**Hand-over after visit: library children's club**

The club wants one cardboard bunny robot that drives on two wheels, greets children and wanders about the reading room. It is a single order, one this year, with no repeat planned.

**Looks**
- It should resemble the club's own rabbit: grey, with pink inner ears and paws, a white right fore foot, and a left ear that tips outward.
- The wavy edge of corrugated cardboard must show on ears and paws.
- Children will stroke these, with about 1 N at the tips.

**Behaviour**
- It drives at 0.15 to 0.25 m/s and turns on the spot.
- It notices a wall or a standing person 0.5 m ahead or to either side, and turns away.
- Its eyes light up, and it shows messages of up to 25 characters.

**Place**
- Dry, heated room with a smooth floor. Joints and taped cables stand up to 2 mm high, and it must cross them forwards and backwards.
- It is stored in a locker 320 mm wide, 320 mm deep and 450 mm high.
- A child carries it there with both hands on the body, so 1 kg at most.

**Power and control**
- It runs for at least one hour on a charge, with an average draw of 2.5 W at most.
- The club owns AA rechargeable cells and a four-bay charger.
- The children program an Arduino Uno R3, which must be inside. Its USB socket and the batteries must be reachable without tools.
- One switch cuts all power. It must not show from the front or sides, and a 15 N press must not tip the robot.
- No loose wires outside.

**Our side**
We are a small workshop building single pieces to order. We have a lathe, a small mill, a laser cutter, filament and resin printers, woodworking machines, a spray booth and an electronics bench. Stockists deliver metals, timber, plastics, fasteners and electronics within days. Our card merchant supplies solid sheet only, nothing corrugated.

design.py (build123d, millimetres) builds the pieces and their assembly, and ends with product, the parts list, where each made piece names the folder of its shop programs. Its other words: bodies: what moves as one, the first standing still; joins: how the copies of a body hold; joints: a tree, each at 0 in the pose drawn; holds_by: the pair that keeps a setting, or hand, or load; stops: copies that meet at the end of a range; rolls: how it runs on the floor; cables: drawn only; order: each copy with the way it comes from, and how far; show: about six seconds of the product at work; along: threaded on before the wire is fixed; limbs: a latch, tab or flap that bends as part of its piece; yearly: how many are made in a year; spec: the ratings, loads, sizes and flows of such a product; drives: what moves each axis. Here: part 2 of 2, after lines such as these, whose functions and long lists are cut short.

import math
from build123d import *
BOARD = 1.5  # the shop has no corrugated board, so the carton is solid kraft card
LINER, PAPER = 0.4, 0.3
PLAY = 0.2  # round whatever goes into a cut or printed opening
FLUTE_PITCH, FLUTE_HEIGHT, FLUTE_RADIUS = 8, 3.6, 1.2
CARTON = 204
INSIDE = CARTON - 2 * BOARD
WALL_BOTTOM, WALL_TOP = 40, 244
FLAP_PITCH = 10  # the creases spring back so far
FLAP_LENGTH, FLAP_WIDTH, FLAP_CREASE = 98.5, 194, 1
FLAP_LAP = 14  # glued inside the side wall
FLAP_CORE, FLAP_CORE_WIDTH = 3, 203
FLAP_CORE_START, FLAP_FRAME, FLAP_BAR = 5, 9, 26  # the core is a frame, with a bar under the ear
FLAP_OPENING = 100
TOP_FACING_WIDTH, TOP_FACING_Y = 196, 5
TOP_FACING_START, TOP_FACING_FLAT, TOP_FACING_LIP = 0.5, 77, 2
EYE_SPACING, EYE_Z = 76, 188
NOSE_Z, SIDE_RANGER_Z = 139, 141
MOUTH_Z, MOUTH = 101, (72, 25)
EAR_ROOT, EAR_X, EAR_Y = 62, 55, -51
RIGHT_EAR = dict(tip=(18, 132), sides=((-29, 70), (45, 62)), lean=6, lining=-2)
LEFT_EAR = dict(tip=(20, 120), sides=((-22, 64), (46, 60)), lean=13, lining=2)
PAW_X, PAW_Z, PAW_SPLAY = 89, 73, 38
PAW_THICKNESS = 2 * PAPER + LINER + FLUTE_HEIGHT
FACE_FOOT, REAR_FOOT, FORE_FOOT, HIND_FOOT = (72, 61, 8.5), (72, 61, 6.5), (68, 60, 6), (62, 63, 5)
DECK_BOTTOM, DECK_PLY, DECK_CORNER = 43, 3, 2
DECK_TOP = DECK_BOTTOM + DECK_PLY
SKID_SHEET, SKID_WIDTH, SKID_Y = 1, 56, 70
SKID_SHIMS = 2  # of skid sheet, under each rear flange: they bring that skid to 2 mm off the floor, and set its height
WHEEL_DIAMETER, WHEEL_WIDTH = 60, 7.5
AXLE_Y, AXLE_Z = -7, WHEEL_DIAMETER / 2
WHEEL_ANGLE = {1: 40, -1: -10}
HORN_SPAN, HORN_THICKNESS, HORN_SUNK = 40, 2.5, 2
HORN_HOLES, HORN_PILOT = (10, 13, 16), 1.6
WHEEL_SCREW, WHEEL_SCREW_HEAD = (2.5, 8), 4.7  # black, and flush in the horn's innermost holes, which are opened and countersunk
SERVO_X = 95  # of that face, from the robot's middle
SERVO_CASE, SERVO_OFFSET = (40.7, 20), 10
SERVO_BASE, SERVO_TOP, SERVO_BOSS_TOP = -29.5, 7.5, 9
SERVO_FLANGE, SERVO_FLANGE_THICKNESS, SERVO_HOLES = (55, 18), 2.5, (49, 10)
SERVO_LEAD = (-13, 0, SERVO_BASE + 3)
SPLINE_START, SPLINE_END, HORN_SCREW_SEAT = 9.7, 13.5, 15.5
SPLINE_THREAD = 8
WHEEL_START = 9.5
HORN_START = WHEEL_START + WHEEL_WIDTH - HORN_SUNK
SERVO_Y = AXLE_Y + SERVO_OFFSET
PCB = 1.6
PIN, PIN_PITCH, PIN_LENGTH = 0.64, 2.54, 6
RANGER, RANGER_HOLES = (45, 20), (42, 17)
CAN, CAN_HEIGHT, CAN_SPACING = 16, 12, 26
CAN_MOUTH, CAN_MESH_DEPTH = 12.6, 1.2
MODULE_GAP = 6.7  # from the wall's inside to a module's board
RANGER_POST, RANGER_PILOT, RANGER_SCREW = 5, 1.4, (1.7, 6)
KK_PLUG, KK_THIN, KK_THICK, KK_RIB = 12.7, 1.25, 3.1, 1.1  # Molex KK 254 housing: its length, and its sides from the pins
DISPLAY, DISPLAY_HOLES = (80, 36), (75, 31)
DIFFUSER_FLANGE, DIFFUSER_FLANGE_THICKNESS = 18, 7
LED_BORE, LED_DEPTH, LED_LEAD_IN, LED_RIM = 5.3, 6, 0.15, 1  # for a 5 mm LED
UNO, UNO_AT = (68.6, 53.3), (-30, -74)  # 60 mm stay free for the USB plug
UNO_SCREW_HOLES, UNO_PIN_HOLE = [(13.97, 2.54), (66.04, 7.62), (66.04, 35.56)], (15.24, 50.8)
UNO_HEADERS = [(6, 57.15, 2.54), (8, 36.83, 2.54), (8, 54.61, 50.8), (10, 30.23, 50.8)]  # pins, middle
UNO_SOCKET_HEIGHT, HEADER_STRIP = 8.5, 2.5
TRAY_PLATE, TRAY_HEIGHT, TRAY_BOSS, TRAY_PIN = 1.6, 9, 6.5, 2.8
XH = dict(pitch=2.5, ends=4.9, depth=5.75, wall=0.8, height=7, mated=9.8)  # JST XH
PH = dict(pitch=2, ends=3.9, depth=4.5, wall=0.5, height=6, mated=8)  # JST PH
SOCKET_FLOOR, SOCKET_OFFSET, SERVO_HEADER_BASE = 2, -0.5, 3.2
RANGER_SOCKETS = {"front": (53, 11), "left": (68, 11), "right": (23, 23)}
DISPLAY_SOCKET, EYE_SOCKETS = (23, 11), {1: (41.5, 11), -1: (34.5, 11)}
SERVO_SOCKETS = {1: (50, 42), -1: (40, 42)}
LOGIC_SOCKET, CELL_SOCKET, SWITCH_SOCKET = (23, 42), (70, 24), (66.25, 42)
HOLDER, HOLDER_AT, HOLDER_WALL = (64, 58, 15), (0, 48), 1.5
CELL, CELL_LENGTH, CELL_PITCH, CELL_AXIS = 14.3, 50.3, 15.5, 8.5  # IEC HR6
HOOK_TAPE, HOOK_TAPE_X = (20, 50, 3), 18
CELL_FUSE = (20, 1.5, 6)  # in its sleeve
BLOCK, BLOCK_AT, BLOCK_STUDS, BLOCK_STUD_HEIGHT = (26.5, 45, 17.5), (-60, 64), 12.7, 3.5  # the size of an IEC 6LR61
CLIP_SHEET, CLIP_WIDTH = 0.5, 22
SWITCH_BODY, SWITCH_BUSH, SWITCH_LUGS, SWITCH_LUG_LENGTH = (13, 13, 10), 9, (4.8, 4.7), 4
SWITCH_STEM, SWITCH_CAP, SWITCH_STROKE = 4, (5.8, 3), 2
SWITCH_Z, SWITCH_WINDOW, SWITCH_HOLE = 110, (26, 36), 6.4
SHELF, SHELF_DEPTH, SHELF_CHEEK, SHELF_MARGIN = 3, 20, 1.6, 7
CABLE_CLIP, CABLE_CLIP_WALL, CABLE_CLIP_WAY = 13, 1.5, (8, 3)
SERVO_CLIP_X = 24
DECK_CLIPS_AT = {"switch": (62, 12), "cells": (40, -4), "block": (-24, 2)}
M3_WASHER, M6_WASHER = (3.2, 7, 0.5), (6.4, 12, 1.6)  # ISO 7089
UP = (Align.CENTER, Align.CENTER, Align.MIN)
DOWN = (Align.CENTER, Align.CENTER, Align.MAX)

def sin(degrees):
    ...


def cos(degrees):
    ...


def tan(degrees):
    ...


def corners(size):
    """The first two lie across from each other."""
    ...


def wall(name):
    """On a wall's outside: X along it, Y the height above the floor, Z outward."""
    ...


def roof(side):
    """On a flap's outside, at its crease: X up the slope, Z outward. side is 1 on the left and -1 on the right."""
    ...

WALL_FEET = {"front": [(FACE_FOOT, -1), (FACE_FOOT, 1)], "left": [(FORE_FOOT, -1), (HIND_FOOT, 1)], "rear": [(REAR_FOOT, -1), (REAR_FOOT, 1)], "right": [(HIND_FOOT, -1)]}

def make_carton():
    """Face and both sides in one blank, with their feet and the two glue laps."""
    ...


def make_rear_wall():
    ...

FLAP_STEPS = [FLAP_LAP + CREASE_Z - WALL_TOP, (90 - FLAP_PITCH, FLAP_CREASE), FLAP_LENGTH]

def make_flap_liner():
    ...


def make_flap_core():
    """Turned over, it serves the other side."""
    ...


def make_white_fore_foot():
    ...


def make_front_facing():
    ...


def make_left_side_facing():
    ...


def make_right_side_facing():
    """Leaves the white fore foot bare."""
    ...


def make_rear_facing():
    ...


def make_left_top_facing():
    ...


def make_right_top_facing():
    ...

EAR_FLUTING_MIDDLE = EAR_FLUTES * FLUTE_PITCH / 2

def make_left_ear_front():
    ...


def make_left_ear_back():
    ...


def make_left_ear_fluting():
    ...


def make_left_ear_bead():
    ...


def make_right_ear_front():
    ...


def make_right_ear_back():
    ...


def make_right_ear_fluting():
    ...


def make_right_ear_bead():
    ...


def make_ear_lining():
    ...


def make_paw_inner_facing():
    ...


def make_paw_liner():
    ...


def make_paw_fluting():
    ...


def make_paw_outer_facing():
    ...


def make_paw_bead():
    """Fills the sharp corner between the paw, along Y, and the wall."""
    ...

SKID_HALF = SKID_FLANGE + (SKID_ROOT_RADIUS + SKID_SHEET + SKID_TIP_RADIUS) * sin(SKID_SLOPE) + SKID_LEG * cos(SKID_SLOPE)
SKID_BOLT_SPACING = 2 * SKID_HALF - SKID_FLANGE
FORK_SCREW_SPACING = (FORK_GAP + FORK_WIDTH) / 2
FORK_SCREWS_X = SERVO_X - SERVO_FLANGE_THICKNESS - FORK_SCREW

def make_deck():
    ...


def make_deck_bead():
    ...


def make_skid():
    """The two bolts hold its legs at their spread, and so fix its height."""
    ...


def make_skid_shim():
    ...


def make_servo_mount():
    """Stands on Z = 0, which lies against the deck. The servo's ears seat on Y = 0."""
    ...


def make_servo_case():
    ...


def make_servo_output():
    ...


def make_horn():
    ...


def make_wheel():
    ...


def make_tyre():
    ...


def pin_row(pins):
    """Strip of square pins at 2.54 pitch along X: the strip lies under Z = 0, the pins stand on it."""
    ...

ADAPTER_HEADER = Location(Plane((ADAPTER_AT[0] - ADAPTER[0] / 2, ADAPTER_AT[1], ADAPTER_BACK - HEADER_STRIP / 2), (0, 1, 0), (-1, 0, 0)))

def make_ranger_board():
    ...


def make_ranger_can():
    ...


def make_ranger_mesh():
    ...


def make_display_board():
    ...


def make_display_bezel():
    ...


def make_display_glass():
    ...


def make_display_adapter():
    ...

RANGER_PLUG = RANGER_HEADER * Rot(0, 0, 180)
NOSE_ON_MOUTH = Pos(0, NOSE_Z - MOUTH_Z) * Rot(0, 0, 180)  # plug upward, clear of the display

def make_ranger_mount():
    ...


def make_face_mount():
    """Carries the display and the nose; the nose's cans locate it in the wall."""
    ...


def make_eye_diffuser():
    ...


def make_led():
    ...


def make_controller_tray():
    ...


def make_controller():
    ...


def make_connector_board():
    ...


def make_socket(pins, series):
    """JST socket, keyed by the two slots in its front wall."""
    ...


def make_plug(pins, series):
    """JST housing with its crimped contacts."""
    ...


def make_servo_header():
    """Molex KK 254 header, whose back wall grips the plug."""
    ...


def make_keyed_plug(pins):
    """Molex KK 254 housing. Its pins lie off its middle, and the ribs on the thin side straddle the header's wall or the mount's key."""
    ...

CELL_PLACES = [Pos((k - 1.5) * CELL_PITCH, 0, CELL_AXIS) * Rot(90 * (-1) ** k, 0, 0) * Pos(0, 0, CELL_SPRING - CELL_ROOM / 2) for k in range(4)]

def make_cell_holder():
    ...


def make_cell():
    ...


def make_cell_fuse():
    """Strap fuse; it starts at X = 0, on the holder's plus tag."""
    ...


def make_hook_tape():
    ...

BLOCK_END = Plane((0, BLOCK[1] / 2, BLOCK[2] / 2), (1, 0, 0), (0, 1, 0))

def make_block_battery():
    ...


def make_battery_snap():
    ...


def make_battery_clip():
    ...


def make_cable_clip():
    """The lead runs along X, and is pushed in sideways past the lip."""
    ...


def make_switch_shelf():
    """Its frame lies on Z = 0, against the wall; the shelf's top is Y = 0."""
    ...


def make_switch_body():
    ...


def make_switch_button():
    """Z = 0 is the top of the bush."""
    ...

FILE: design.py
# ---------------------------------------------------------------- screws, nuts and washers


def make_pan_screw(diameter, length, head, height, point=0.4):
    """Cross-recessed pan head: ISO 7045, or a tapping screw with its long point."""
    tip = max(diameter / 2 - point, diameter / 10)
    with BuildPart() as screw:
        with BuildSketch(Plane.XZ):
            with BuildLine():
                Polyline((head / 3.4, height), (0, height), (0, -length), (tip, -length), (diameter / 2, point - length), (diameter / 2, 0), (head / 2, 0), (head / 2, height / 2))
                TangentArc((head / 2, height / 2), (head / 3.4, height), tangent=(0, 1))
            make_face()
        revolve()
        with Locations((0, 0, height)), PolarLocations(0, 2, angular_range=180):
            Box(head / 2, diameter / 5, height / 2, align=DOWN, mode=Mode.SUBTRACT)
    return screw.part


def make_wheel_screw():
    """Countersunk, blunt thread-forming screw for plastics."""
    (diameter, length), head = WHEEL_SCREW, WHEEL_SCREW_HEAD
    with BuildPart() as screw:
        Cylinder(diameter / 2, length, align=DOWN)
        chamfer(screw.edges().sort_by(Axis.Z)[0], 0.3)
        Cone(diameter / 2, head / 2, (head - diameter) / 2, align=DOWN)
        with PolarLocations(0, 2, angular_range=180):
            Box(head / 2, diameter / 5, diameter / 3, align=DOWN, mode=Mode.SUBTRACT)
    return screw.part


def make_lock_nut():
    """ISO 10511 M3, with its nylon ring."""
    with BuildPart() as nut:
        add(make_nut(3, 5.5, 2.4))
        with Locations((0, 0, 2.4)):
            Cone(2.6, 2.2, 1.6, align=UP)
        Hole(1.5)
    return nut.part


def make_nut(diameter, flats, height):
    with BuildPart() as nut:
        with BuildSketch():
            RegularPolygon(flats / 2, 6, major_radius=False)
            Circle(diameter / 2, mode=Mode.SUBTRACT)
        extrude(amount=height)
    return nut.part


def make_washer(bore, outside, thickness):
    with BuildPart() as washer:
        Cylinder(outside / 2, thickness, align=UP)
        Hole(bore / 2)
    return washer.part


# ---------------------------------------------------------------- places

SIDES = {1: "left", -1: "right"}
EARS = {1: LEFT_EAR, -1: RIGHT_EAR}


def ear_place(side):
    along = (abs(roof(side).position.X) - EAR_X) / cos(FLAP_PITCH)
    on_roof = roof(side) * Pos(along, 0, PAPER) * Rot(0, 0, 90 + 90 * side)
    return on_roof * Pos(0, EAR_Y + FLUTE_HEIGHT + 2 * PAPER, 0) * Rot(90 + EARS[side]["lean"], 0, 0)


def paw_place(side):
    root = Plane((side * PAW_X, -CARTON / 2 - PAPER, PAW_Z), (0, 0, side), (side * cos(PAW_SPLAY), sin(PAW_SPLAY), 0))
    return Location(root)


def paw_bead_places(side):
    """Outside on the paw's outer face, and inside on its inner face."""
    inside = PAPER * tan(PAW_SPLAY) - (PAPER + BOARD) / cos(PAW_SPLAY)
    return [paw_place(side) * Pos(0, PAW_THICKNESS * tan(PAW_SPLAY), PAW_THICKNESS), paw_place(side) * Pos(0, inside, PAPER) * Rot(180, 0, 0)]


def drive_place(side):
    return Location(Plane((side * SERVO_X, AXLE_Y, AXLE_Z), (0, 1, 0), (side, 0, 0)))


def fork_place(side):
    return Location(Plane((side * (SERVO_X - SERVO_FLANGE_THICKNESS), SERVO_Y, DECK_BOTTOM), (0, -side, 0), (0, 0, -1)))


def wheel_place(side):
    return drive_place(side) * Rot(0, 0, WHEEL_ANGLE[side])


WHITE_FOOT = wall("right") * Pos(FORE_FOOT[1], WALL_BOTTOM, -2 * BOARD)
DECK_BEADS = [*(wall(name) * Pos(way * along, DECK_BOTTOM, -BOARD) for name in ("front", "left", "right", "rear") for (_, along, _), way in WALL_FEET[name]),
              WHITE_FOOT * Pos(0, DECK_BOTTOM - WALL_BOTTOM)]
FLAP_LINERS = {side: Location(Plane((side * INSIDE / 2, 0, WALL_TOP - FLAP_LAP), (0, 0, 1), (-side, 0, 0))) for side in SIDES}
FLAP_CORES = [roof(side) * Pos((FLAP_CORE_START + FLAP_LENGTH) / 2, 0, -LINER - FLAP_CORE / 2) * Rot(90 + 90 * side, 0, 0) * Pos(0, 0, -FLAP_CORE / 2) for side in SIDES]
SKID_SEATS = [Pos(0, -SKID_Y, DECK_BOTTOM), Pos(0, SKID_Y, DECK_BOTTOM - SKID_SHIMS * SKID_SHEET)]
SKID_BOLTS = [seat * Pos(0, way * SKID_BOLT_SPACING / 2) for seat in SKID_SEATS for way in (-1, 1)]
MODULE_DEPTH = -BOARD - MODULE_GAP
MOUTH_PLACE = wall("front") * Pos(0, MOUTH_Z, MODULE_DEPTH)
RANGERS = {"front": MOUTH_PLACE * NOSE_ON_MOUTH, **{name: wall(name) * Pos(0, SIDE_RANGER_Z, MODULE_DEPTH) for name in SIDES.values()}}
CANS = [place * Pos(x * CAN_SPACING / 2, 0) for place in RANGERS.values() for x in (-1, 1)]
EYES = {side: wall("front") * Pos(side * EYE_SPACING / 2, EYE_Z, -BOARD - DIFFUSER_FLANGE_THICKNESS) for side in SIDES}
MODULE_PLUGS = [*(place * RANGER_PLUG for place in RANGERS.values()), MOUTH_PLACE * ADAPTER_HEADER]
SERVO_SCREWS = [drive_place(side) * Pos(SERVO_OFFSET + x, y) for side in SIDES for x, y in corners(SERVO_HOLES)]
FORK_SCREWS = [Pos(side * FORK_SCREWS_X, SERVO_Y + way * FORK_SCREW_SPACING / 2, DECK_TOP) for side in SIDES for way in (-1, 1)]
TRAY_PLACE = Pos(*UNO_AT, DECK_TOP)
UNO_PLACE = TRAY_PLACE * Pos(0, 0, TRAY_HEIGHT)
HEADERS = [UNO_PLACE * Pos(x, y, PCB + UNO_SOCKET_HEIGHT) * Rot(180, 0, 0) for _, x, y in UNO_HEADERS]
SHIELD_PLACE = UNO_PLACE * Pos(0, 0, PCB + UNO_SOCKET_HEIGHT + HEADER_STRIP)
HOLDER_PLACE = Pos(*HOLDER_AT, DECK_TOP + HOOK_TAPE[2])
CELL_FUSE_PLACE = HOLDER_PLACE * Pos(-1.5 * CELL_PITCH - CELL_FUSE[2] / 2, -HOLDER[1] / 2, CELL_AXIS)
BLOCK_PLACE = Pos(*BLOCK_AT, DECK_TOP + CLIP_SHEET) * Rot(0, 0, 180)
SHELF_PLACE = wall("rear") * Pos(0, SWITCH_Z, -BOARD) * Rot(0, 180, 0)
SWITCH_PLACE = Pos(0, (INSIDE - SHELF_DEPTH) / 2, SWITCH_Z - SHELF)
SERVO_CLIPS = {side: Pos(side * SERVO_CLIP_X, 0, DECK_BOTTOM) * Rot(180, 0, 0) for side in SIDES}
DECK_CLIPS = {name: Pos(*at, DECK_TOP) * Rot(0, 0, -90) for name, at in DECK_CLIPS_AT.items()}


def on_shield(spot, height=0):
    return SHIELD_PLACE * Pos(*spot, PCB + height)


if __name__ == "__main__":
    flap_liner, flap_core = make_flap_liner(), make_flap_core()
    deck_bead, skid, shim = make_deck_bead(), make_skid(), make_skid_shim()
    lining, paw_inner, paw_liner, paw_fluting = make_ear_lining(), make_paw_inner_facing(), make_paw_liner(), make_paw_fluting()
    paw_outer, paw_bead = make_paw_outer_facing(), make_paw_bead()
    fork, servo, output, horn, wheel, tyre = make_servo_mount(), make_servo_case(), make_servo_output(), make_horn(), make_wheel(), make_tyre()
    ranger_mount, ranger, can, mesh = make_ranger_mount(), make_ranger_board(), make_ranger_can(), make_ranger_mesh()
    diffuser, led, eye_socket, eye_plug = make_eye_diffuser(), make_led(), make_socket(2, PH), make_plug(2, PH)
    socket, plug, module_plug, servo_header, servo_plug = make_socket(4, XH), make_plug(4, XH), make_keyed_plug(4), make_servo_header(), make_keyed_plug(3)
    skid_screw, horn_screw, wheel_screw = make_pan_screw(3, 12, 5.6, 2.4), make_pan_screw(3, 8, 5.6, 2.4), make_wheel_screw()
    tapping_screw, display_screw, ranger_screw = make_pan_screw(2.9, 9.5, 5.5, 2.4, 2.3), make_pan_screw(2.2, 6.5, 4.2, 1.8, 1.8), make_pan_screw(*RANGER_SCREW, 3, 1.2, 0.3)
    washer, nut, cell, tape, cable_clip = make_washer(*M3_WASHER), make_lock_nut(), make_cell(), make_hook_tape(), make_cable_clip()
    in_ear, over = Rot(0, 0, 90) * Pos(EAR_FLUTING_MIDDLE, 0, PAPER), Rot(180, 0, 0)
    assembly = Compound(children=[
        Location() * make_carton(),  # Carton-1
        wall("rear") * Pos(0, 0, -BOARD) * make_rear_wall(),  # Rear wall-1
        *[place * flap_liner for place in FLAP_LINERS.values()],  # Flap liner
        *[place * flap_core for place in FLAP_CORES],  # Flap core
        WHITE_FOOT * make_white_fore_foot(),  # White fore foot-1
        wall("front") * make_front_facing(),  # Front facing-1
        wall("left") * make_left_side_facing(),  # Left side facing-1
        wall("right") * make_right_side_facing(),  # Right side facing-1
        wall("rear") * make_rear_facing(),  # Rear facing-1
        Pos(0, TOP_FACING_Y) * roof(1) * Pos(TOP_FACING_START, 0) * make_left_top_facing(),  # Left top facing-1
        Pos(0, TOP_FACING_Y) * roof(-1) * Pos(TOP_FACING_START, 0) * make_right_top_facing(),  # Right top facing-1
        ear_place(1) * make_left_ear_back(),  # Left ear back-1
        ear_place(1) * in_ear * make_left_ear_fluting(),  # Left ear fluting-1
        ear_place(1) * Pos(0, 0, PAPER + FLUTE_HEIGHT) * make_left_ear_front(),  # Left ear front-1
        ear_place(-1) * make_right_ear_back(),  # Right ear back-1
        ear_place(-1) * in_ear * make_right_ear_fluting(),  # Right ear fluting-1
        ear_place(-1) * Pos(0, 0, PAPER + FLUTE_HEIGHT) * make_right_ear_front(),  # Right ear front-1
        *[ear_place(side) * Pos(EARS[side]["lining"], 0, 2 * PAPER + FLUTE_HEIGHT) * lining for side in SIDES],  # Ear lining
        ear_place(1) * make_left_ear_bead(),  # Left ear bead-1
        ear_place(-1) * make_right_ear_bead(),  # Right ear bead-1
        *[paw_place(side) * paw_inner for side in SIDES],  # Paw inner facing
        *[paw_place(side) * Pos(0, 0, PAPER) * paw_liner for side in SIDES],  # Paw liner
        *[paw_place(side) * Pos(0, 0, PAPER + LINER) * paw_fluting for side in SIDES],  # Paw fluting
        *[paw_place(side) * Pos(0, 0, PAW_THICKNESS - PAPER) * paw_outer for side in SIDES],  # Paw outer facing
        *[place * paw_bead for side in SIDES for place in paw_bead_places(side)],  # Paw bead
        Pos(0, 0, DECK_BOTTOM) * make_deck(),  # Deck-1
        *[place * deck_bead for place in DECK_BEADS],  # Deck bead
        *[seat * Pos(0, -SKID_HALF) * Rot(0, 0, 90) * over * skid for seat in SKID_SEATS],  # Skid
        *[place * Pos(0, 0, k * SKID_SHEET) * shim for k in range(SKID_SHIMS) for place in SKID_BOLTS[2:]],  # Skid shim
        *[Pos(0, place.position.Y, DECK_TOP) * skid_screw for place in SKID_BOLTS],  # Skid screw
        *[place * over * Pos(0, 0, SKID_SHEET) * washer for place in SKID_BOLTS],  # Skid washer
        *[place * over * Pos(0, 0, SKID_SHEET + M3_WASHER[2]) * nut for place in SKID_BOLTS],  # Skid nut
        *[fork_place(side) * fork for side in SIDES],  # Servo mount
        *[place * tapping_screw for place in FORK_SCREWS],  # Mount screw
        *[drive_place(side) * servo for side in SIDES],  # Servo
        *[place * Pos(0, 0, M3_WASHER[2]) * tapping_screw for place in SERVO_SCREWS],  # Servo screw
        *[place * washer for place in SERVO_SCREWS],  # Servo washer
        *[wheel_place(side) * output for side in SIDES],  # Servo output
        *[wheel_place(side) * horn for side in SIDES],  # Horn
        *[wheel_place(side) * Pos(0, 0, HORN_SCREW_SEAT) * horn_screw for side in SIDES],  # Horn screw
        *[wheel_place(side) * Pos(0, 0, WHEEL_START) * wheel for side in SIDES],  # Wheel
        *[wheel_place(side) * Pos(0, 0, WHEEL_START + WHEEL_WIDTH / 2) * tyre for side in SIDES],  # Tyre
        *[wheel_place(side) * Pos(way * HORN_HOLES[0], 0, HORN_START + HORN_THICKNESS) * wheel_screw for side in SIDES for way in (-1, 1)],  # Wheel screw
        *[place * ranger for place in RANGERS.values()],  # Ultrasonic sensor
        *[place * can for place in CANS],  # Sensor can
        *[place * Pos(0, 0, CAN_HEIGHT - CAN_MESH_DEPTH) * mesh for place in CANS],  # Sensor mesh
        MOUTH_PLACE * make_display_board(),  # Display-1
        MOUTH_PLACE * make_display_bezel(),  # Display bezel-1
        MOUTH_PLACE * make_display_glass(),  # Display glass-1
        MOUTH_PLACE * make_display_adapter(),  # Display adapter-1
        MOUTH_PLACE * make_face_mount(),  # Face mount-1
        *[RANGERS[name] * ranger_mount for name in SIDES.values()],  # Ranger mount
        *[place * Pos(x, y, -PCB) * over * ranger_screw for place in RANGERS.values() for x, y in corners(RANGER_HOLES)[:2]],  # Ranger screw
        *[MOUTH_PLACE * Pos(x, y, -PCB) * over * display_screw for x, y in corners(DISPLAY_HOLES)],  # Display screw
        *[place * module_plug for place in MODULE_PLUGS],  # Module plug
        *[place * diffuser for place in EYES.values()],  # Eye diffuser
        *[place * Pos(0, 0, -LED_RIM) * led for place in EYES.values()],  # Eye LED
        TRAY_PLACE * make_controller_tray(),  # Controller tray-1
        UNO_PLACE * make_controller(),  # Controller-1
        *[UNO_PLACE * Pos(x, y, PCB) * tapping_screw for x, y in UNO_SCREW_HOLES],  # Controller screw
        HEADERS[0] * pin_row(6),  # Pin strip 6 way-1
        *[place * pin_row(8) for place in HEADERS[1:3]],  # Pin strip 8 way
        HEADERS[3] * pin_row(10),  # Pin strip 10 way-1
        SHIELD_PLACE * make_connector_board(),  # Connector board-1
        *[on_shield(spot) * socket for spot in RANGER_SOCKETS.values()],  # Signal socket
        *[on_shield(spot) * plug for spot in RANGER_SOCKETS.values()],  # Signal plug
        on_shield(DISPLAY_SOCKET) * make_socket(4, PH),  # Display socket-1
        on_shield(DISPLAY_SOCKET) * make_plug(4, PH),  # Display plug-1
        *[on_shield(spot) * eye_socket for spot in EYE_SOCKETS.values()],  # Eye socket
        *[on_shield(spot) * eye_plug for spot in EYE_SOCKETS.values()],  # Eye plug
        *[on_shield(spot) * servo_header for spot in SERVO_SOCKETS.values()],  # Servo header
        *[on_shield(spot, SERVO_HEADER_BASE) * servo_plug for spot in SERVO_SOCKETS.values()],  # Servo plug
        on_shield(CELL_SOCKET) * make_socket(2, XH),  # Servo supply socket-1
        on_shield(CELL_SOCKET) * make_plug(2, XH),  # Servo supply plug-1
        on_shield(LOGIC_SOCKET) * make_socket(3, XH),  # Logic supply socket-1
        on_shield(LOGIC_SOCKET) * make_plug(3, XH),  # Logic supply plug-1
        on_shield(SWITCH_SOCKET) * make_socket(5, XH),  # Switch socket-1
        on_shield(SWITCH_SOCKET) * make_plug(5, XH),  # Switch plug-1
        *[place * cable_clip for place in (*SERVO_CLIPS.values(), *DECK_CLIPS.values())],  # Cable clip
        *[Pos(*HOLDER_AT, DECK_TOP) * Pos(side * HOOK_TAPE_X, 0) * tape for side in SIDES],  # Hook and loop tape
        HOLDER_PLACE * make_cell_holder(),  # Cell holder-1
        CELL_FUSE_PLACE * make_cell_fuse(),  # Cell fuse-1
        *[HOLDER_PLACE * place * cell for place in CELL_PLACES],  # Cell
        BLOCK_PLACE * make_battery_clip(),  # Battery clip-1
        BLOCK_PLACE * make_block_battery(),  # Logic battery-1
        BLOCK_PLACE * BLOCK_END.location * make_battery_snap(),  # Battery snap-1
        SHELF_PLACE * make_switch_shelf(),  # Switch shelf-1
        SWITCH_PLACE * make_switch_body(),  # Power switch-1
        SWITCH_PLACE * Pos(0, 0, SWITCH_BUSH) * make_switch_button(),  # Switch button-1
        SWITCH_PLACE * Pos(0, 0, SHELF) * make_washer(*M6_WASHER),  # Switch washer-1
        SWITCH_PLACE * Pos(0, 0, SHELF + M6_WASHER[2]) * make_nut(6, 10, 3),  # Switch nut-1
    ])


# ---------------------------------------------------------------- wiring


def spot(place, x=0, y=0, z=0):
    return list((place * Pos(x, y, z)).position)


def heading(place, x=0, y=0, z=1):
    return list(Vector(spot(place, x, y, z)) - place.position)


def leaving(place, height, pitch, offset=0):
    """Where a lead leaves a plug: its middle, its heading, and the step from wire to wire."""
    return spot(place, offset, 0, height), heading(place), heading(place, pitch, 0, 0)


def entering(place, height, pitch, offset=0):
    return spot(place, offset, 0, height), heading(place, z=-1), heading(place, pitch, 0, 0)


def lead(colours, *way, d=1.2):
    """Wires side by side. Each station of the way is (middle, heading, step from wire to wire)."""
    return [{"d": d, "finish": f"{colour} plastic",
             "through": [["body", list(Vector(*middle) + Vector(*step) * (k - (len(colours) - 1) / 2)), list(ahead)] for middle, ahead, step in way]}
            for k, colour in enumerate(colours)]


def wire(colour, *way):
    """One 22 AWG supply wire through stations (point, heading)."""
    return lead([colour], *[(*station[:2], (0, 0, 0)) for station in way], d=SUPPLY_WIRE)


def signal_plug(socket, series):
    return entering(on_shield(socket), series["mated"], series["pitch"])


def module_end(plug):
    """Every KK 4 housing takes its first wire in the same cavity, the one on its +X side."""
    return leaving(plug, KK_PLUG, -PIN_PITCH)


def supply_plug(socket, pin):
    """pin counts pitches from the plug's middle."""
    return entering(on_shield(socket), XH["mated"], 0, pin * XH["pitch"])


def through_clip(place, way, step, offset=0):
    return spot(place, 0, offset, CABLE_CLIP_WALL + CABLE_CLIP_WAY[1] / 2), heading(place, way, 0, 0), heading(place, 0, step, 0)


def servo_lead(side):
    x = spot(on_shield(SERVO_SOCKETS[side]))[0]
    return lead(["brown", "red", "orange"],
                (spot(drive_place(side), *SERVO_LEAD), (0, -1, 0), (0, 0, 1.3)),
                ((side * 58, -30, AXLE_Z), (-side, 0, 0), (0, 0, 1.3)),
                ((side * 46, -14, 35), (-side * 0.3, 1, 0.2), (side * 0.9, 0, 0.9)),
                through_clip(SERVO_CLIPS[side], -side, -1.3),
                ((side * 11, 0, 39), (-side, 0, 0), (0, 1.3, 0)),
                ((side * 3, 0, DECK_TOP), (0, 0, 1), (0, 1.3, 0)),
                ((x, -2, 88), (0, 0, 1), (1, 1, 0)),
                ((x, -17, 104), (0, -1, 0), (1.5, 0, 0)),
                entering(on_shield(SERVO_SOCKETS[side]), SERVO_HEADER_BASE + KK_PLUG, PIN_PITCH))


def eye_lead(side):
    return lead(["black", "white"],
                (spot(EYES[side], z=-LED_RIM - 4), (0, 1, 0), (PIN_PITCH, 0, 0)),
                ((side * 30, -56, 172), (-side * 0.5, 0.5, -1), (1.5, 0, 0)),
                ((8 + side * 3.5, -54, 120), (0, -0.1, -1), (1.5, 0, 0)),
                signal_plug(EYE_SOCKETS[side], PH))


def switch_lead(colour, pole, row, pin):
    """From a lug of the switch, through the clip on the deck, to a pin of the switch plug."""
    lug = spot(SWITCH_PLACE, pole * SWITCH_LUGS[0] / 2, row * SWITCH_LUGS[1] / 2, -SWITCH_BODY[2] - SWITCH_LUG_LENGTH)
    across = (pin + 0.5) * (SUPPLY_WIRE + PLAY)
    return wire(colour, (lug, (0, 0, -1)), ((20, lug[1], 78 - 2 * pole), (1, 0, 0)), ((58 + across, 56, 62), (0.2, -1, -0.5)), through_clip(DECK_CLIPS["switch"], 1, 0, across),
                ((60 + across, -12, 72), (-0.1, -0.2, 1)), ((44 + across, -22, 102), (-0.6, -1, 0)), supply_plug(SWITCH_SOCKET, pin))


def cell_lead(colour, way, *start):
    """With slack between the holder and the clip, which takes any pull off the plug."""
    return wire(colour, *start, ((35 + way, 12 + way, 57), (1, -0.4, -0.6)), through_clip(DECK_CLIPS["cells"], 1, 0, way),
                ((52 + way, -30, 56), (0.3, -0.6, 1)), ((49 + way, -46, 96), (-1, -0.4, 0.1)), supply_plug(CELL_SOCKET, way / 2))


def block_lead(colour, way):
    return wire(colour, (spot(BLOCK_PLACE * BLOCK_END.location, -way, -6.5, 3), (0, 0, 1)), ((-40 + way, 18 + way, 72), (1, -0.6, -0.4)),
                through_clip(DECK_CLIPS["block"], 1, 0, way), ((-22 + way, -13, 66), (0.1, 0, 1)), ((-13 + 2 * way, -22, 96), (0.5, -1, 0)), supply_plug(LOGIC_SOCKET, way))


SUPPLY_WIRE = 1.5
RANGER_WIRES = ["red", "yellow", "green", "black"]  # 5 V, trigger, echo, ground: from the left, facing the cans with the pins down
DISPLAY_WIRES = ["black", "red", "blue", "white"]  # ground, 5 V, SDA, SCL: from the adapter's 16-pin row downward

# Servo rail: four AA NiMH cells, 4.8 V, 1.6 A with both servos stalled. It runs through a 2 A resettable fuse on the holder's plus tag
#   to the 2-way socket, through one pole of the switch on the 5-way socket, and to both servo headers. Each servo has its driver in its case.
# Logic rail: 8.4 V NiMH block, 0.15 A. It runs to the 3-way socket, through a 0.5 A resettable fuse, the other pole and a diode to the Uno's VIN.
# 5 V rail: the Uno's regulator, 0.1 A, for the rangers and the display. All rails share the connector board's ground.
# Signals: left servo D6, right servo D9; trigger and echo of the front ranger A0 and A1, of the left A2 and A3,
#   of the right D13 and D12; eyes D10 and D11 through 330 ohms; display A4 and A5. The switch cuts drives and logic.
# Each pin-out has its own plug: cells XH 2, block XH 3, rangers XH 4, switch XH 5, eyes PH 2, display PH 4, servos KK 3, modules KK 4.
cables = [
    *servo_lead(1), *servo_lead(-1), *eye_lead(1), *eye_lead(-1),
    *lead(RANGER_WIRES, module_end(MODULE_PLUGS[0]), ((4, -78, 182), (0.2, 1, 0), (-2, 0, 0)),
          ((18, -68, 150), (0.2, 0, -1), (0, -2.5, 0)), signal_plug(RANGER_SOCKETS["front"], XH)),
    *lead(RANGER_WIRES, module_end(MODULE_PLUGS[1]), ((80, -18, 94), (-0.5, -1, 0), (0, 0, 1.5)),
          ((56, -62, 110), (-1, -0.6, 0), (0.8, -1.3, 0)), signal_plug(RANGER_SOCKETS["left"], XH)),
    *lead(RANGER_WIRES, module_end(MODULE_PLUGS[2]), ((-72, -12, 94), (1, -0.8, 0), (0, 0, 1.5)),
          ((-25, -46, 110), (1, -0.5, 0), (0.7, 1.3, 0)), signal_plug(RANGER_SOCKETS["right"], XH)),
    *lead(DISPLAY_WIRES, module_end(MODULE_PLUGS[3]), ((-62, -76, 110), (0, 1, 0), (0, 0, -1.5)),
          ((-30, -64, 110), (1, 0, -0.2), (0, 2.5, 0)), signal_plug(DISPLAY_SOCKET, PH)),
    *cell_lead("red", -1, (spot(CELL_FUSE_PLACE, CELL_FUSE[0], -CELL_FUSE[1] / 2), (1, -0.3, 0)), ((14, 8, 64), (1, 0, 0.1))),
    *cell_lead("black", 1, (spot(HOLDER_PLACE, 1.5 * CELL_PITCH, -HOLDER[1] / 2, CELL_AXIS), (0.7, -1, 0))),
    *block_lead("red", -1), *block_lead("black", 1),
    *switch_lead("yellow", 1, -1, -2), *switch_lead("yellow", 1, 1, -1), *switch_lead("red", -1, -1, 0), *switch_lead("red", -1, 1, 1),
]


# ---------------------------------------------------------------- product

KRAFT, GREY, PINK = "#b0865a card", "#434a4d paper", "#ec92b4 paper"
SERVO = "continuous-rotation hobby servo, standard size, 4.8 V 0.8 A, 0.40 N m, 60 rpm, 25T spline"
RANGER_UNIT = "HC-SR04 ultrasonic sensor module 5 V 15 mA"
DISPLAY_UNIT = "1602 character display module with I2C adapter 5 V 25 mA"
SWITCH_UNIT = "two-pole miniature latching push-button switch, 3 A"


def made(material, finish, *names):
    return {name: {"folder": name.lower().replace(" ", "_"), "material": material, "finish": finish} for name in names}


def bought(name, material, finish, grams, **more):
    return {"bought": name, "material": material, "finish": finish, "grams": grams, **more}


def copies(name, first, last=None):
    """Copies 1 to first, or first to last."""
    return [f"{name}-{k}" for k in (range(first, last + 1) if last else range(1, first + 1))]


def glued(*stack):
    return [[a, b, "glue"] for a, b in zip(stack, stack[1:])]


def pairs(these, those, how):
    return [[a, b, how] for a, b in zip(these, those)]


def put(names, way=None, travel=20, **more):
    return {"put": [names] if isinstance(names, str) else names, **({"from": list(way), "travel": travel} if way else {}), **more}


def through_bottom(names, place, back):
    """Brought up inside the open carton, then pushed outward into a wall."""
    return put(names, path=[heading(place, z=-back), [0, 0, -WALL_TOP]])


def ear_stack(side):
    name = SIDES[side].title()
    return [f"{name} ear back-1", f"{name} ear fluting-1", f"{name} ear front-1", f"Ear lining-{NUMBER[side]}"]


def ear_bead_copy(side):
    return f"{SIDES[side].title()} ear bead-1"


def paw_stack(side):
    return [f"{name}-{NUMBER[side]}" for name in ("Paw inner facing", "Paw liner", "Paw fluting", "Paw outer facing")]


def laminate(group, stack, way, bead):
    return {"group": group, "steps": [put(stack[0]), *[put(name, way) for name in stack[1:]], put(bead, (0, 1, 0))]}  # the bead is run in molten


def wheel_copies(side):
    n = NUMBER[side]
    return [f"{name}-{n}" for name in ("Servo output", "Horn", "Horn screw", "Wheel", "Tyre")] + copies("Wheel screw", 2 * n - 1, 2 * n)


def paw_steps(side):
    n, place = NUMBER[side], paw_place(side)
    return [laminate(f"paw {n}", paw_stack(side), heading(place), f"Paw bead-{2 * n - 1}"), put(f"@paw {n}", heading(place, 0, 1, 0), 30),
            put(f"Paw bead-{2 * n}", path=[heading(place, 0, -20, -10), [0, 0, -WALL_TOP]])]


def drive_steps(side):
    n, out = NUMBER[side], (side, 0, 0)
    return [put(f"Servo mount-{n}", BELOW), put(copies("Mount screw", 2 * n - 1, 2 * n), ABOVE), put([f"Servo-{n}", f"Servo output-{n}"], BELOW, 30),
            put(copies("Servo washer", 4 * n - 3, 4 * n), out), put(copies("Servo screw", 4 * n - 3, 4 * n), out)]


def wheel_steps(side):
    n, out = NUMBER[side], (side, 0, 0)
    return [{"group": f"wheel {n}", "steps": [put(f"Wheel-{n}"), put(f"Tyre-{n}", out), put(f"Horn-{n}", out), put(copies("Wheel screw", 2 * n - 1, 2 * n), out)]},
            put(f"@wheel {n}", out), put(f"Horn screw-{n}", out)]


def ranger_steps(name):
    """A ranger is screwed to its mount and plugged up on the bench."""
    n, behind = [*RANGERS].index(name) + 1, heading(RANGERS[name], z=-1)
    unit = [f"Ultrasonic sensor-{n}", *copies("Sensor can", 2 * n - 1, 2 * n), *copies("Sensor mesh", 2 * n - 1, 2 * n)]
    return [put(unit, behind), put(copies("Ranger screw", 2 * n - 1, 2 * n), behind), put(f"Module plug-{n}", heading(MODULE_PLUGS[n - 1]))]


def flap_steps(side):
    n, outward = NUMBER[side], heading(roof(side))
    return [{"group": f"flap {n}", "steps": [put(f"Flap core-{n}"), put(f"Flap liner-{n}", outward), put(f"{SIDES[side].title()} top facing-1", outward)]},
            put(f"@flap {n}", ABOVE, 40)]


def flap(side, **more):
    """The box, in the liner's own coordinates, holds what lies beyond the crease."""
    name, n, (crease, *_) = SIDES[side], NUMBER[side], FLAP_STEPS
    return {"name": f"{name} flap", "of": f"Flap liner-{n}", "at": spot(FLAP_LINERS[side], crease + FLAP_CREASE, 0, FLAP_CREASE + LINER), "axis": [0, side, 0], "range": [-FLAP_PITCH, FLAP_OPENING],
            "box": [[crease + FLAP_CREASE / 2, -CARTON / 2, FLAP_CREASE / 2], [FLAP_LENGTH, CARTON / 2, CARTON / 2]],
            "with": [f"Flap core-{n}", f"{name.title()} top facing-1", *ear_stack(side), ear_bead_copy(side)], **more}


NUMBER = {1: 1, -1: 2}
ABOVE, BELOW, BEHIND = (0, 0, 1), (0, 0, -1), (0, 1, 0)
WALL_FACINGS = {"Front facing-1": "front", "Left side facing-1": "left", "Right side facing-1": "right"}
BEADED = [*["Carton-1"] * 5, *["Rear wall-1"] * 2, "White fore foot-1"]
PIN_STRIPS = ["Pin strip 6 way-1", *copies("Pin strip 8 way", 2), "Pin strip 10 way-1"]
SOCKETS = [*copies("Signal socket", 3), "Display socket-1", *copies("Eye socket", 2), *copies("Servo header", 2), "Servo supply socket-1", "Logic supply socket-1", "Switch socket-1"]
PLUGS = [*copies("Signal plug", 3), "Display plug-1", *copies("Eye plug", 2), *copies("Servo plug", 2), "Servo supply plug-1", "Logic supply plug-1", "Switch plug-1"]
ON_DECK = ["Controller tray-1", *copies("Hook and loop tape", 2), "Battery clip-1", *copies("Cable clip", 3, 5)]

product = {
    "name": "Cardboard bunny wheeled robot",
    "yearly": 1,
    "pieces": {
        **made("card", KRAFT, "Carton", "Rear wall", "Flap liner", "Flap core", "Left ear fluting", "Right ear fluting", "Paw liner", "Paw fluting"),
        **made("card", "#e8e4dc card", "White fore foot"),
        **made("card", GREY, "Front facing", "Left side facing", "Right side facing", "Rear facing", "Left top facing", "Right top facing",
               "Left ear front", "Left ear back", "Right ear front", "Right ear back"),
        **made("card", PINK, "Ear lining", "Paw inner facing", "Paw outer facing"),
        **made("ABS", "black plastic", "Skid", "Skid shim"),
        **made("plywood", "plywood", "Deck"),
        **made("PLA", "black plastic", "Servo mount", "Face mount", "Ranger mount", "Switch shelf"),
        **made("PLA", "white plastic", "Wheel", "Controller tray"),
        **made("PLA", "translucent white plastic", "Eye diffuser"),
        **made("FR4", "green plastic", "Connector board"),
        "Servo": bought(SERVO, "ABS", "black plastic", 42),
        "Servo output": bought(SERVO, "PA6", "white plastic", 0.4, threads=[{"male": False, "d": 3, "pitch": 0.5, "from": [0, 0, SPLINE_END], "to": [0, 0, SPLINE_END - SPLINE_THREAD]}]),
        "Horn": bought("four-arm servo horn, 25T, 40 mm", "PA6", "black plastic", 1.6),
        "Tyre": bought("rubber band 5 x 1.2 mm, stretched", "rubber", "#26282a rubber", 1.2),
        **{name: {"bought": "TAPPING 2.9x9.5"} for name in ("Servo screw", "Mount screw", "Controller screw")},
        **{name: {"bought": "ISO7089 M3"} for name in ("Servo washer", "Skid washer")},
        "Skid screw": {"bought": "ISO7045 M3x12"},
        "Skid nut": {"bought": "ISO10511 M3"},
        "Display screw": {"bought": "TAPPING 2.2x6.5"},
        "Ranger screw": bought("pan-head thread-forming screw for plastics 1.7 x 6", "steel", "zinc steel", 0.15,
                               threads=[{"male": True, "d": RANGER_SCREW[0], "pitch": -0.6, "from": [0, 0, 0], "to": [0, 0, -RANGER_SCREW[1]]}]),
        "Horn screw": {"bought": "ISO7045 M3x8", "finish": "blackened steel"},
        "Wheel screw": bought("countersunk thread-forming screw for plastics 2.5 x 8", "steel", "blackened steel", 0.25,
                              threads=[{"male": True, "d": WHEEL_SCREW[0], "pitch": -1.1, "from": [0, 0, -1.1], "to": [0, 0, -WHEEL_SCREW[1]]}]),
        "Ultrasonic sensor": bought(RANGER_UNIT, "FR4", "#1c4f9c plastic", 4),
        "Sensor can": bought(RANGER_UNIT, "aluminium", "aluminium", 2.2),
        "Sensor mesh": bought(RANGER_UNIT, "PA6", "black plastic", 0.1),
        "Display": bought(DISPLAY_UNIT, "FR4", "#1d7a45 plastic", 9),
        "Display bezel": bought(DISPLAY_UNIT, "steel", "black paint", 8),
        "Display glass": bought(DISPLAY_UNIT, "glass", "#6b7150 plastic", 13),
        "Display adapter": bought(DISPLAY_UNIT, "FR4", "black plastic", 5),
        **{name: bought("hot-melt glue, from a 7 mm stick", "EVA", "#e6e0c8 plastic", grams)
           for name, grams in (("Deck bead", 0.4), ("Left ear bead", 2.7), ("Right ear bead", 2.7), ("Paw bead", 0.7))},
        "Cable clip": bought("self-adhesive cable clip 13 x 13", "PA6", "black plastic", 0.5),
        "Eye LED": {"bought": "LED 5", "finish": "clear"},
        "Controller": bought("Arduino Uno R3 controller board, 7 to 12 V", "FR4", "#12709a plastic", 25),
        **{f"Pin strip {n} way": bought(f"pin header 1 x {n}, 2.54 mm", "PA6", "black plastic", n / 20) for n in (6, 8, 10)},
        "Signal socket": bought("JST B4B-XH-A socket, 3 A", "PA6", "white plastic", 0.4),
        "Signal plug": bought("JST XHP-4 plug, 3 A", "PA6", "#e8e2d0 plastic", 0.4),
        "Display socket": bought("JST B4B-PH-K socket, 2 A", "PA6", "white plastic", 0.25),
        "Display plug": bought("JST PHR-4 plug, 2 A", "PA6", "#e8e2d0 plastic", 0.25),
        "Eye socket": bought("JST B2B-PH-K socket, 2 A", "PA6", "white plastic", 0.15),
        "Eye plug": bought("JST PHR-2 plug, 2 A", "PA6", "#e8e2d0 plastic", 0.15),
        "Servo supply socket": bought("JST B2B-XH-A socket, 3 A", "PA6", "white plastic", 0.25),
        "Servo supply plug": bought("JST XHP-2 plug, 3 A", "PA6", "#e8e2d0 plastic", 0.25),
        "Logic supply socket": bought("JST B3B-XH-A socket, 3 A", "PA6", "white plastic", 0.3),
        "Logic supply plug": bought("JST XHP-3 plug, 3 A", "PA6", "#e8e2d0 plastic", 0.3),
        "Switch socket": bought("JST B5B-XH-A socket, 3 A", "PA6", "white plastic", 0.5),
        "Switch plug": bought("JST XHP-5 plug, 3 A", "PA6", "#e8e2d0 plastic", 0.5),
        "Servo header": bought("Molex KK 254 header 1 x 3, 4 A", "PA6", "white plastic", 0.4),
        "Servo plug": bought("Molex KK 254 plug 1 x 3 with polarising ribs, 4 A", "PA6", "white plastic", 0.4),
        "Module plug": bought("Molex KK 254 plug 1 x 4 with polarising ribs, 4 A", "PA6", "white plastic", 0.5),
        "Hook and loop tape": bought("self-adhesive hook-and-loop tape 20 x 50", "PA6", "black plastic", 0.8),
        "Cell holder": bought("holder for 4 AA cells, with springs and leads", "ABS", "black plastic", 15),
        "Cell fuse": bought("resettable strap fuse for battery packs, 2 A hold, 100 A breaking, sleeved", "nickel", "yellow plastic", 0.4),
        "Cell": bought("AA NiMH cell 1.2 V 2 Ah", "steel", "#3f9a4a paint", 26),
        "Battery clip": bought("self-adhesive spring clip for a 9 V block", "spring steel", "nickel", 5, flexible=True),
        "Logic battery": bought("8.4 V NiMH block battery in 6LR61 size, 0.2 Ah", "steel", "#2b2b30 paint", 45),
        "Battery snap": bought("9 V battery snap with leads", "ABS", "black plastic", 2),
        "Power switch": bought(SWITCH_UNIT, "PA6", "#2456a6 plastic", 5, threads=[{"male": True, "d": 6, "pitch": 0.75, "from": [0, 0, 0], "to": [0, 0, SWITCH_BUSH]}]),
        "Switch button": bought(SWITCH_UNIT, "PA6", "red plastic", 0.3),
        "Switch washer": {"bought": "ISO7089 M6"},
        "Switch nut": {"bought": "ISO4035 M6x0.75"},
    },
    "bodies": {"body": ["Carton-1"], "left wheel": wheel_copies(1), "right wheel": wheel_copies(-1), "switch button": ["Switch button-1"]},
    "joins": [
        *[[name, "Carton-1", "glue"] for name in (*WALL_FACINGS, *copies("Flap liner", 2), "White fore foot-1", "Rear wall-1", "Face mount-1", *copies("Ranger mount", 2))],
        *glued("Rear facing-1", "Rear wall-1", "Switch shelf-1"),
        *[join for side, n in NUMBER.items() for join in (
            *glued(*ear_stack(side)), *glued(ear_stack(side)[0], ear_bead_copy(side), ear_stack(side)[2], f"{SIDES[side].title()} top facing-1", f"Flap liner-{n}", f"Flap core-{n}"),
            *glued("Front facing-1", *paw_stack(side), f"Paw bead-{2 * n - 1}", "Front facing-1"), *glued(f"Paw liner-{n}", f"Paw bead-{2 * n}", "Carton-1"),
            *glued(f"Eye LED-{n}", f"Eye diffuser-{n}", "Carton-1"),
            [f"Horn-{n}", f"Servo output-{n}", "press"],  # a push fit on the spline, kept on by the centre screw
            [f"Tyre-{n}", f"Wheel-{n}", "press"])],  # the band grips by its stretch, and is drawn as fitted
        *[join for bead, foot in zip(copies("Deck bead", len(BEADED)), BEADED) for join in glued("Deck-1", bead, foot)],
        *[[name, "Deck-1", "glue"] for name in (*ON_DECK, *copies("Cable clip", 2))],
        *pairs(copies("Module plug", 4), [*copies("Ultrasonic sensor", 3), "Display adapter-1"], "press"),
        *pairs(copies("Hook and loop tape", 2), ["Cell holder-1"] * 2, "glue"),
        ["Cell fuse-1", "Cell holder-1", "solder"],
        *pairs(PIN_STRIPS + SOCKETS, ["Connector board-1"] * len(PIN_STRIPS + SOCKETS), "solder"), *pairs(PIN_STRIPS, ["Controller-1"] * 4, "press"),
        *pairs(PLUGS, SOCKETS, "press"), *pairs(copies("Cell", 4), ["Cell holder-1"] * 4, "snap"),
        ["Logic battery-1", "Battery clip-1", "clamp"], ["Battery snap-1", "Logic battery-1", "press"],  # both spring on, and are drawn as fitted
    ],
    "joints": [
        *[{"name": f"{name} wheel", "type": "hinge", "on": "body", "moves": f"{name} wheel", "at": spot(drive_place(side), z=SERVO_BOSS_TOP), "axis": [1, 0, 0]}
          for side, name in SIDES.items()],
        {"name": "power switch", "type": "slide", "on": "body", "moves": "switch button", "at": spot(SWITCH_PLACE, z=SWITCH_BUSH), "axis": list(BELOW),
         "range": [0, SWITCH_STROKE], "holds_by": ["Switch button-1", "Power switch-1"]},
    ],
    "limbs": [flap(1, after={"right flap": -FLAP_PITCH}), flap(-1, after={"left flap": FLAP_OPENING})],
    # The flaps open by hand to reach batteries, plugs and USB. On the way down the curled papers meet first, and give way
    "stops": [{"joint": f"{SIDES[side]} flap", "at": -FLAP_PITCH, "between": [f"Flap core-{n}", "Carton-1"]} for side, n in NUMBER.items()],
    "drives": [{"joint": f"{name} wheel", "by": [f"Servo-{NUMBER[side]}", f"Servo output-{NUMBER[side]}"], "rated": 0.15, "peak": 0.4, "speed": 360, "brake": False}
               for side, name in SIDES.items()],
    "rolls": {"along": [0, -1, 0], "wheels": [["left wheel", "Tyre-1"], ["right wheel", "Tyre-2"]]},
    "cables": cables,
    "order": [
        put("Carton-1"), through_bottom("White fore foot-1", WHITE_FOOT, 10),
        *[put(paper, heading(wall(name))) for paper, name in WALL_FACINGS.items()],
        *paw_steps(1), *paw_steps(-1),
        *[through_bottom(copies(name, 2), wall("front"), 30) for name in ("Eye diffuser", "Eye LED")],
        {"group": "face", "steps": [put("Face mount-1"), put(["Display-1", "Display bezel-1", "Display glass-1", "Display adapter-1"], BEHIND),
                                    put(copies("Display screw", 4), BEHIND), put("Module plug-4", heading(MODULE_PLUGS[3])), *ranger_steps("front")]},
        through_bottom("@face", MOUTH_PLACE, 30),
        *[step for side, name in SIDES.items() for step in (
            {"group": f"{name} ranger", "steps": [put(f"Ranger mount-{NUMBER[side]}"), *ranger_steps(name)]}, through_bottom(f"@{name} ranger", RANGERS[name], 30))],
        {"group": "shield", "steps": [put("Connector board-1"), put(PIN_STRIPS, BELOW), put(SOCKETS, ABOVE)]},
        {"group": "holder", "steps": [put("Cell holder-1"), put("Cell fuse-1", (0, -1, 0))]},
        {"group": "chassis", "steps": [
            put("Deck-1"), put(copies("Skid screw", 4), ABOVE), *drive_steps(1), *drive_steps(-1),
            put([*copies("Skid shim", 3, 4), *copies("Cable clip", 2)], BELOW), put(copies("Skid shim", 2), BELOW),
            *[put(copies(name, count), BELOW, 50) for name, count in (("Skid", 2), ("Skid washer", 4), ("Skid nut", 4))],
            put(ON_DECK, ABOVE), put("Controller-1", ABOVE), put(copies("Controller screw", 3), ABOVE), put("@shield", ABOVE), put("@holder", ABOVE),
            put("Logic battery-1", ABOVE), put("Battery snap-1", (0, -1, 0))]},
        put("@chassis", BELOW, 100),  # dry, until the deck's tabs seat in the walls; the deck then squares the carton while the laps set
        put([plug for plug in PLUGS if plug != "Switch plug-1"], ABOVE, WALL_TOP),  # the hand reaches in through the open back
        {"group": "switch", "steps": [put("Switch shelf-1"), put(["Power switch-1", "Switch button-1"], BELOW), put("Switch washer-1", ABOVE), put("Switch nut-1", ABOVE)]},
        {"group": "back", "steps": [put("Rear wall-1"), put("Rear facing-1", BEHIND), put("@switch", (0, -1, 0), 30)]},
        put("@back", BEHIND, 40), put(copies("Deck bead", len(BEADED)), BELOW, 45), put(["Switch plug-1", *copies("Cell", 4)], ABOVE, WALL_TOP),
        *wheel_steps(1), *wheel_steps(-1), *flap_steps(-1), *flap_steps(1),
        *[step for side, n in NUMBER.items() for step in (laminate(f"ear {n}", ear_stack(side), heading(ear_place(side)), ear_bead_copy(side)), put(f"@ear {n}", ABOVE))],
    ],
    "show": [
        {"move": {"power switch": SWITCH_STROKE}, "seconds": 0.3},
        {"light": True, "seconds": 0.5},
        {"move": {"roll": 300}, "seconds": 2, "steady": True},
        {"move": {"roll": -100}, "seconds": 2.6, "steady": True},
        {"move": {"roll": 0}, "seconds": 0.9, "steady": True},
        {"move": {"power switch": 0}, "seconds": 0.3},
    ],
    "spec": {"size": [280, 280, 390], "grams": 750, "volts": 4.8, "watts": 2.5, "run_hours": 1},
}
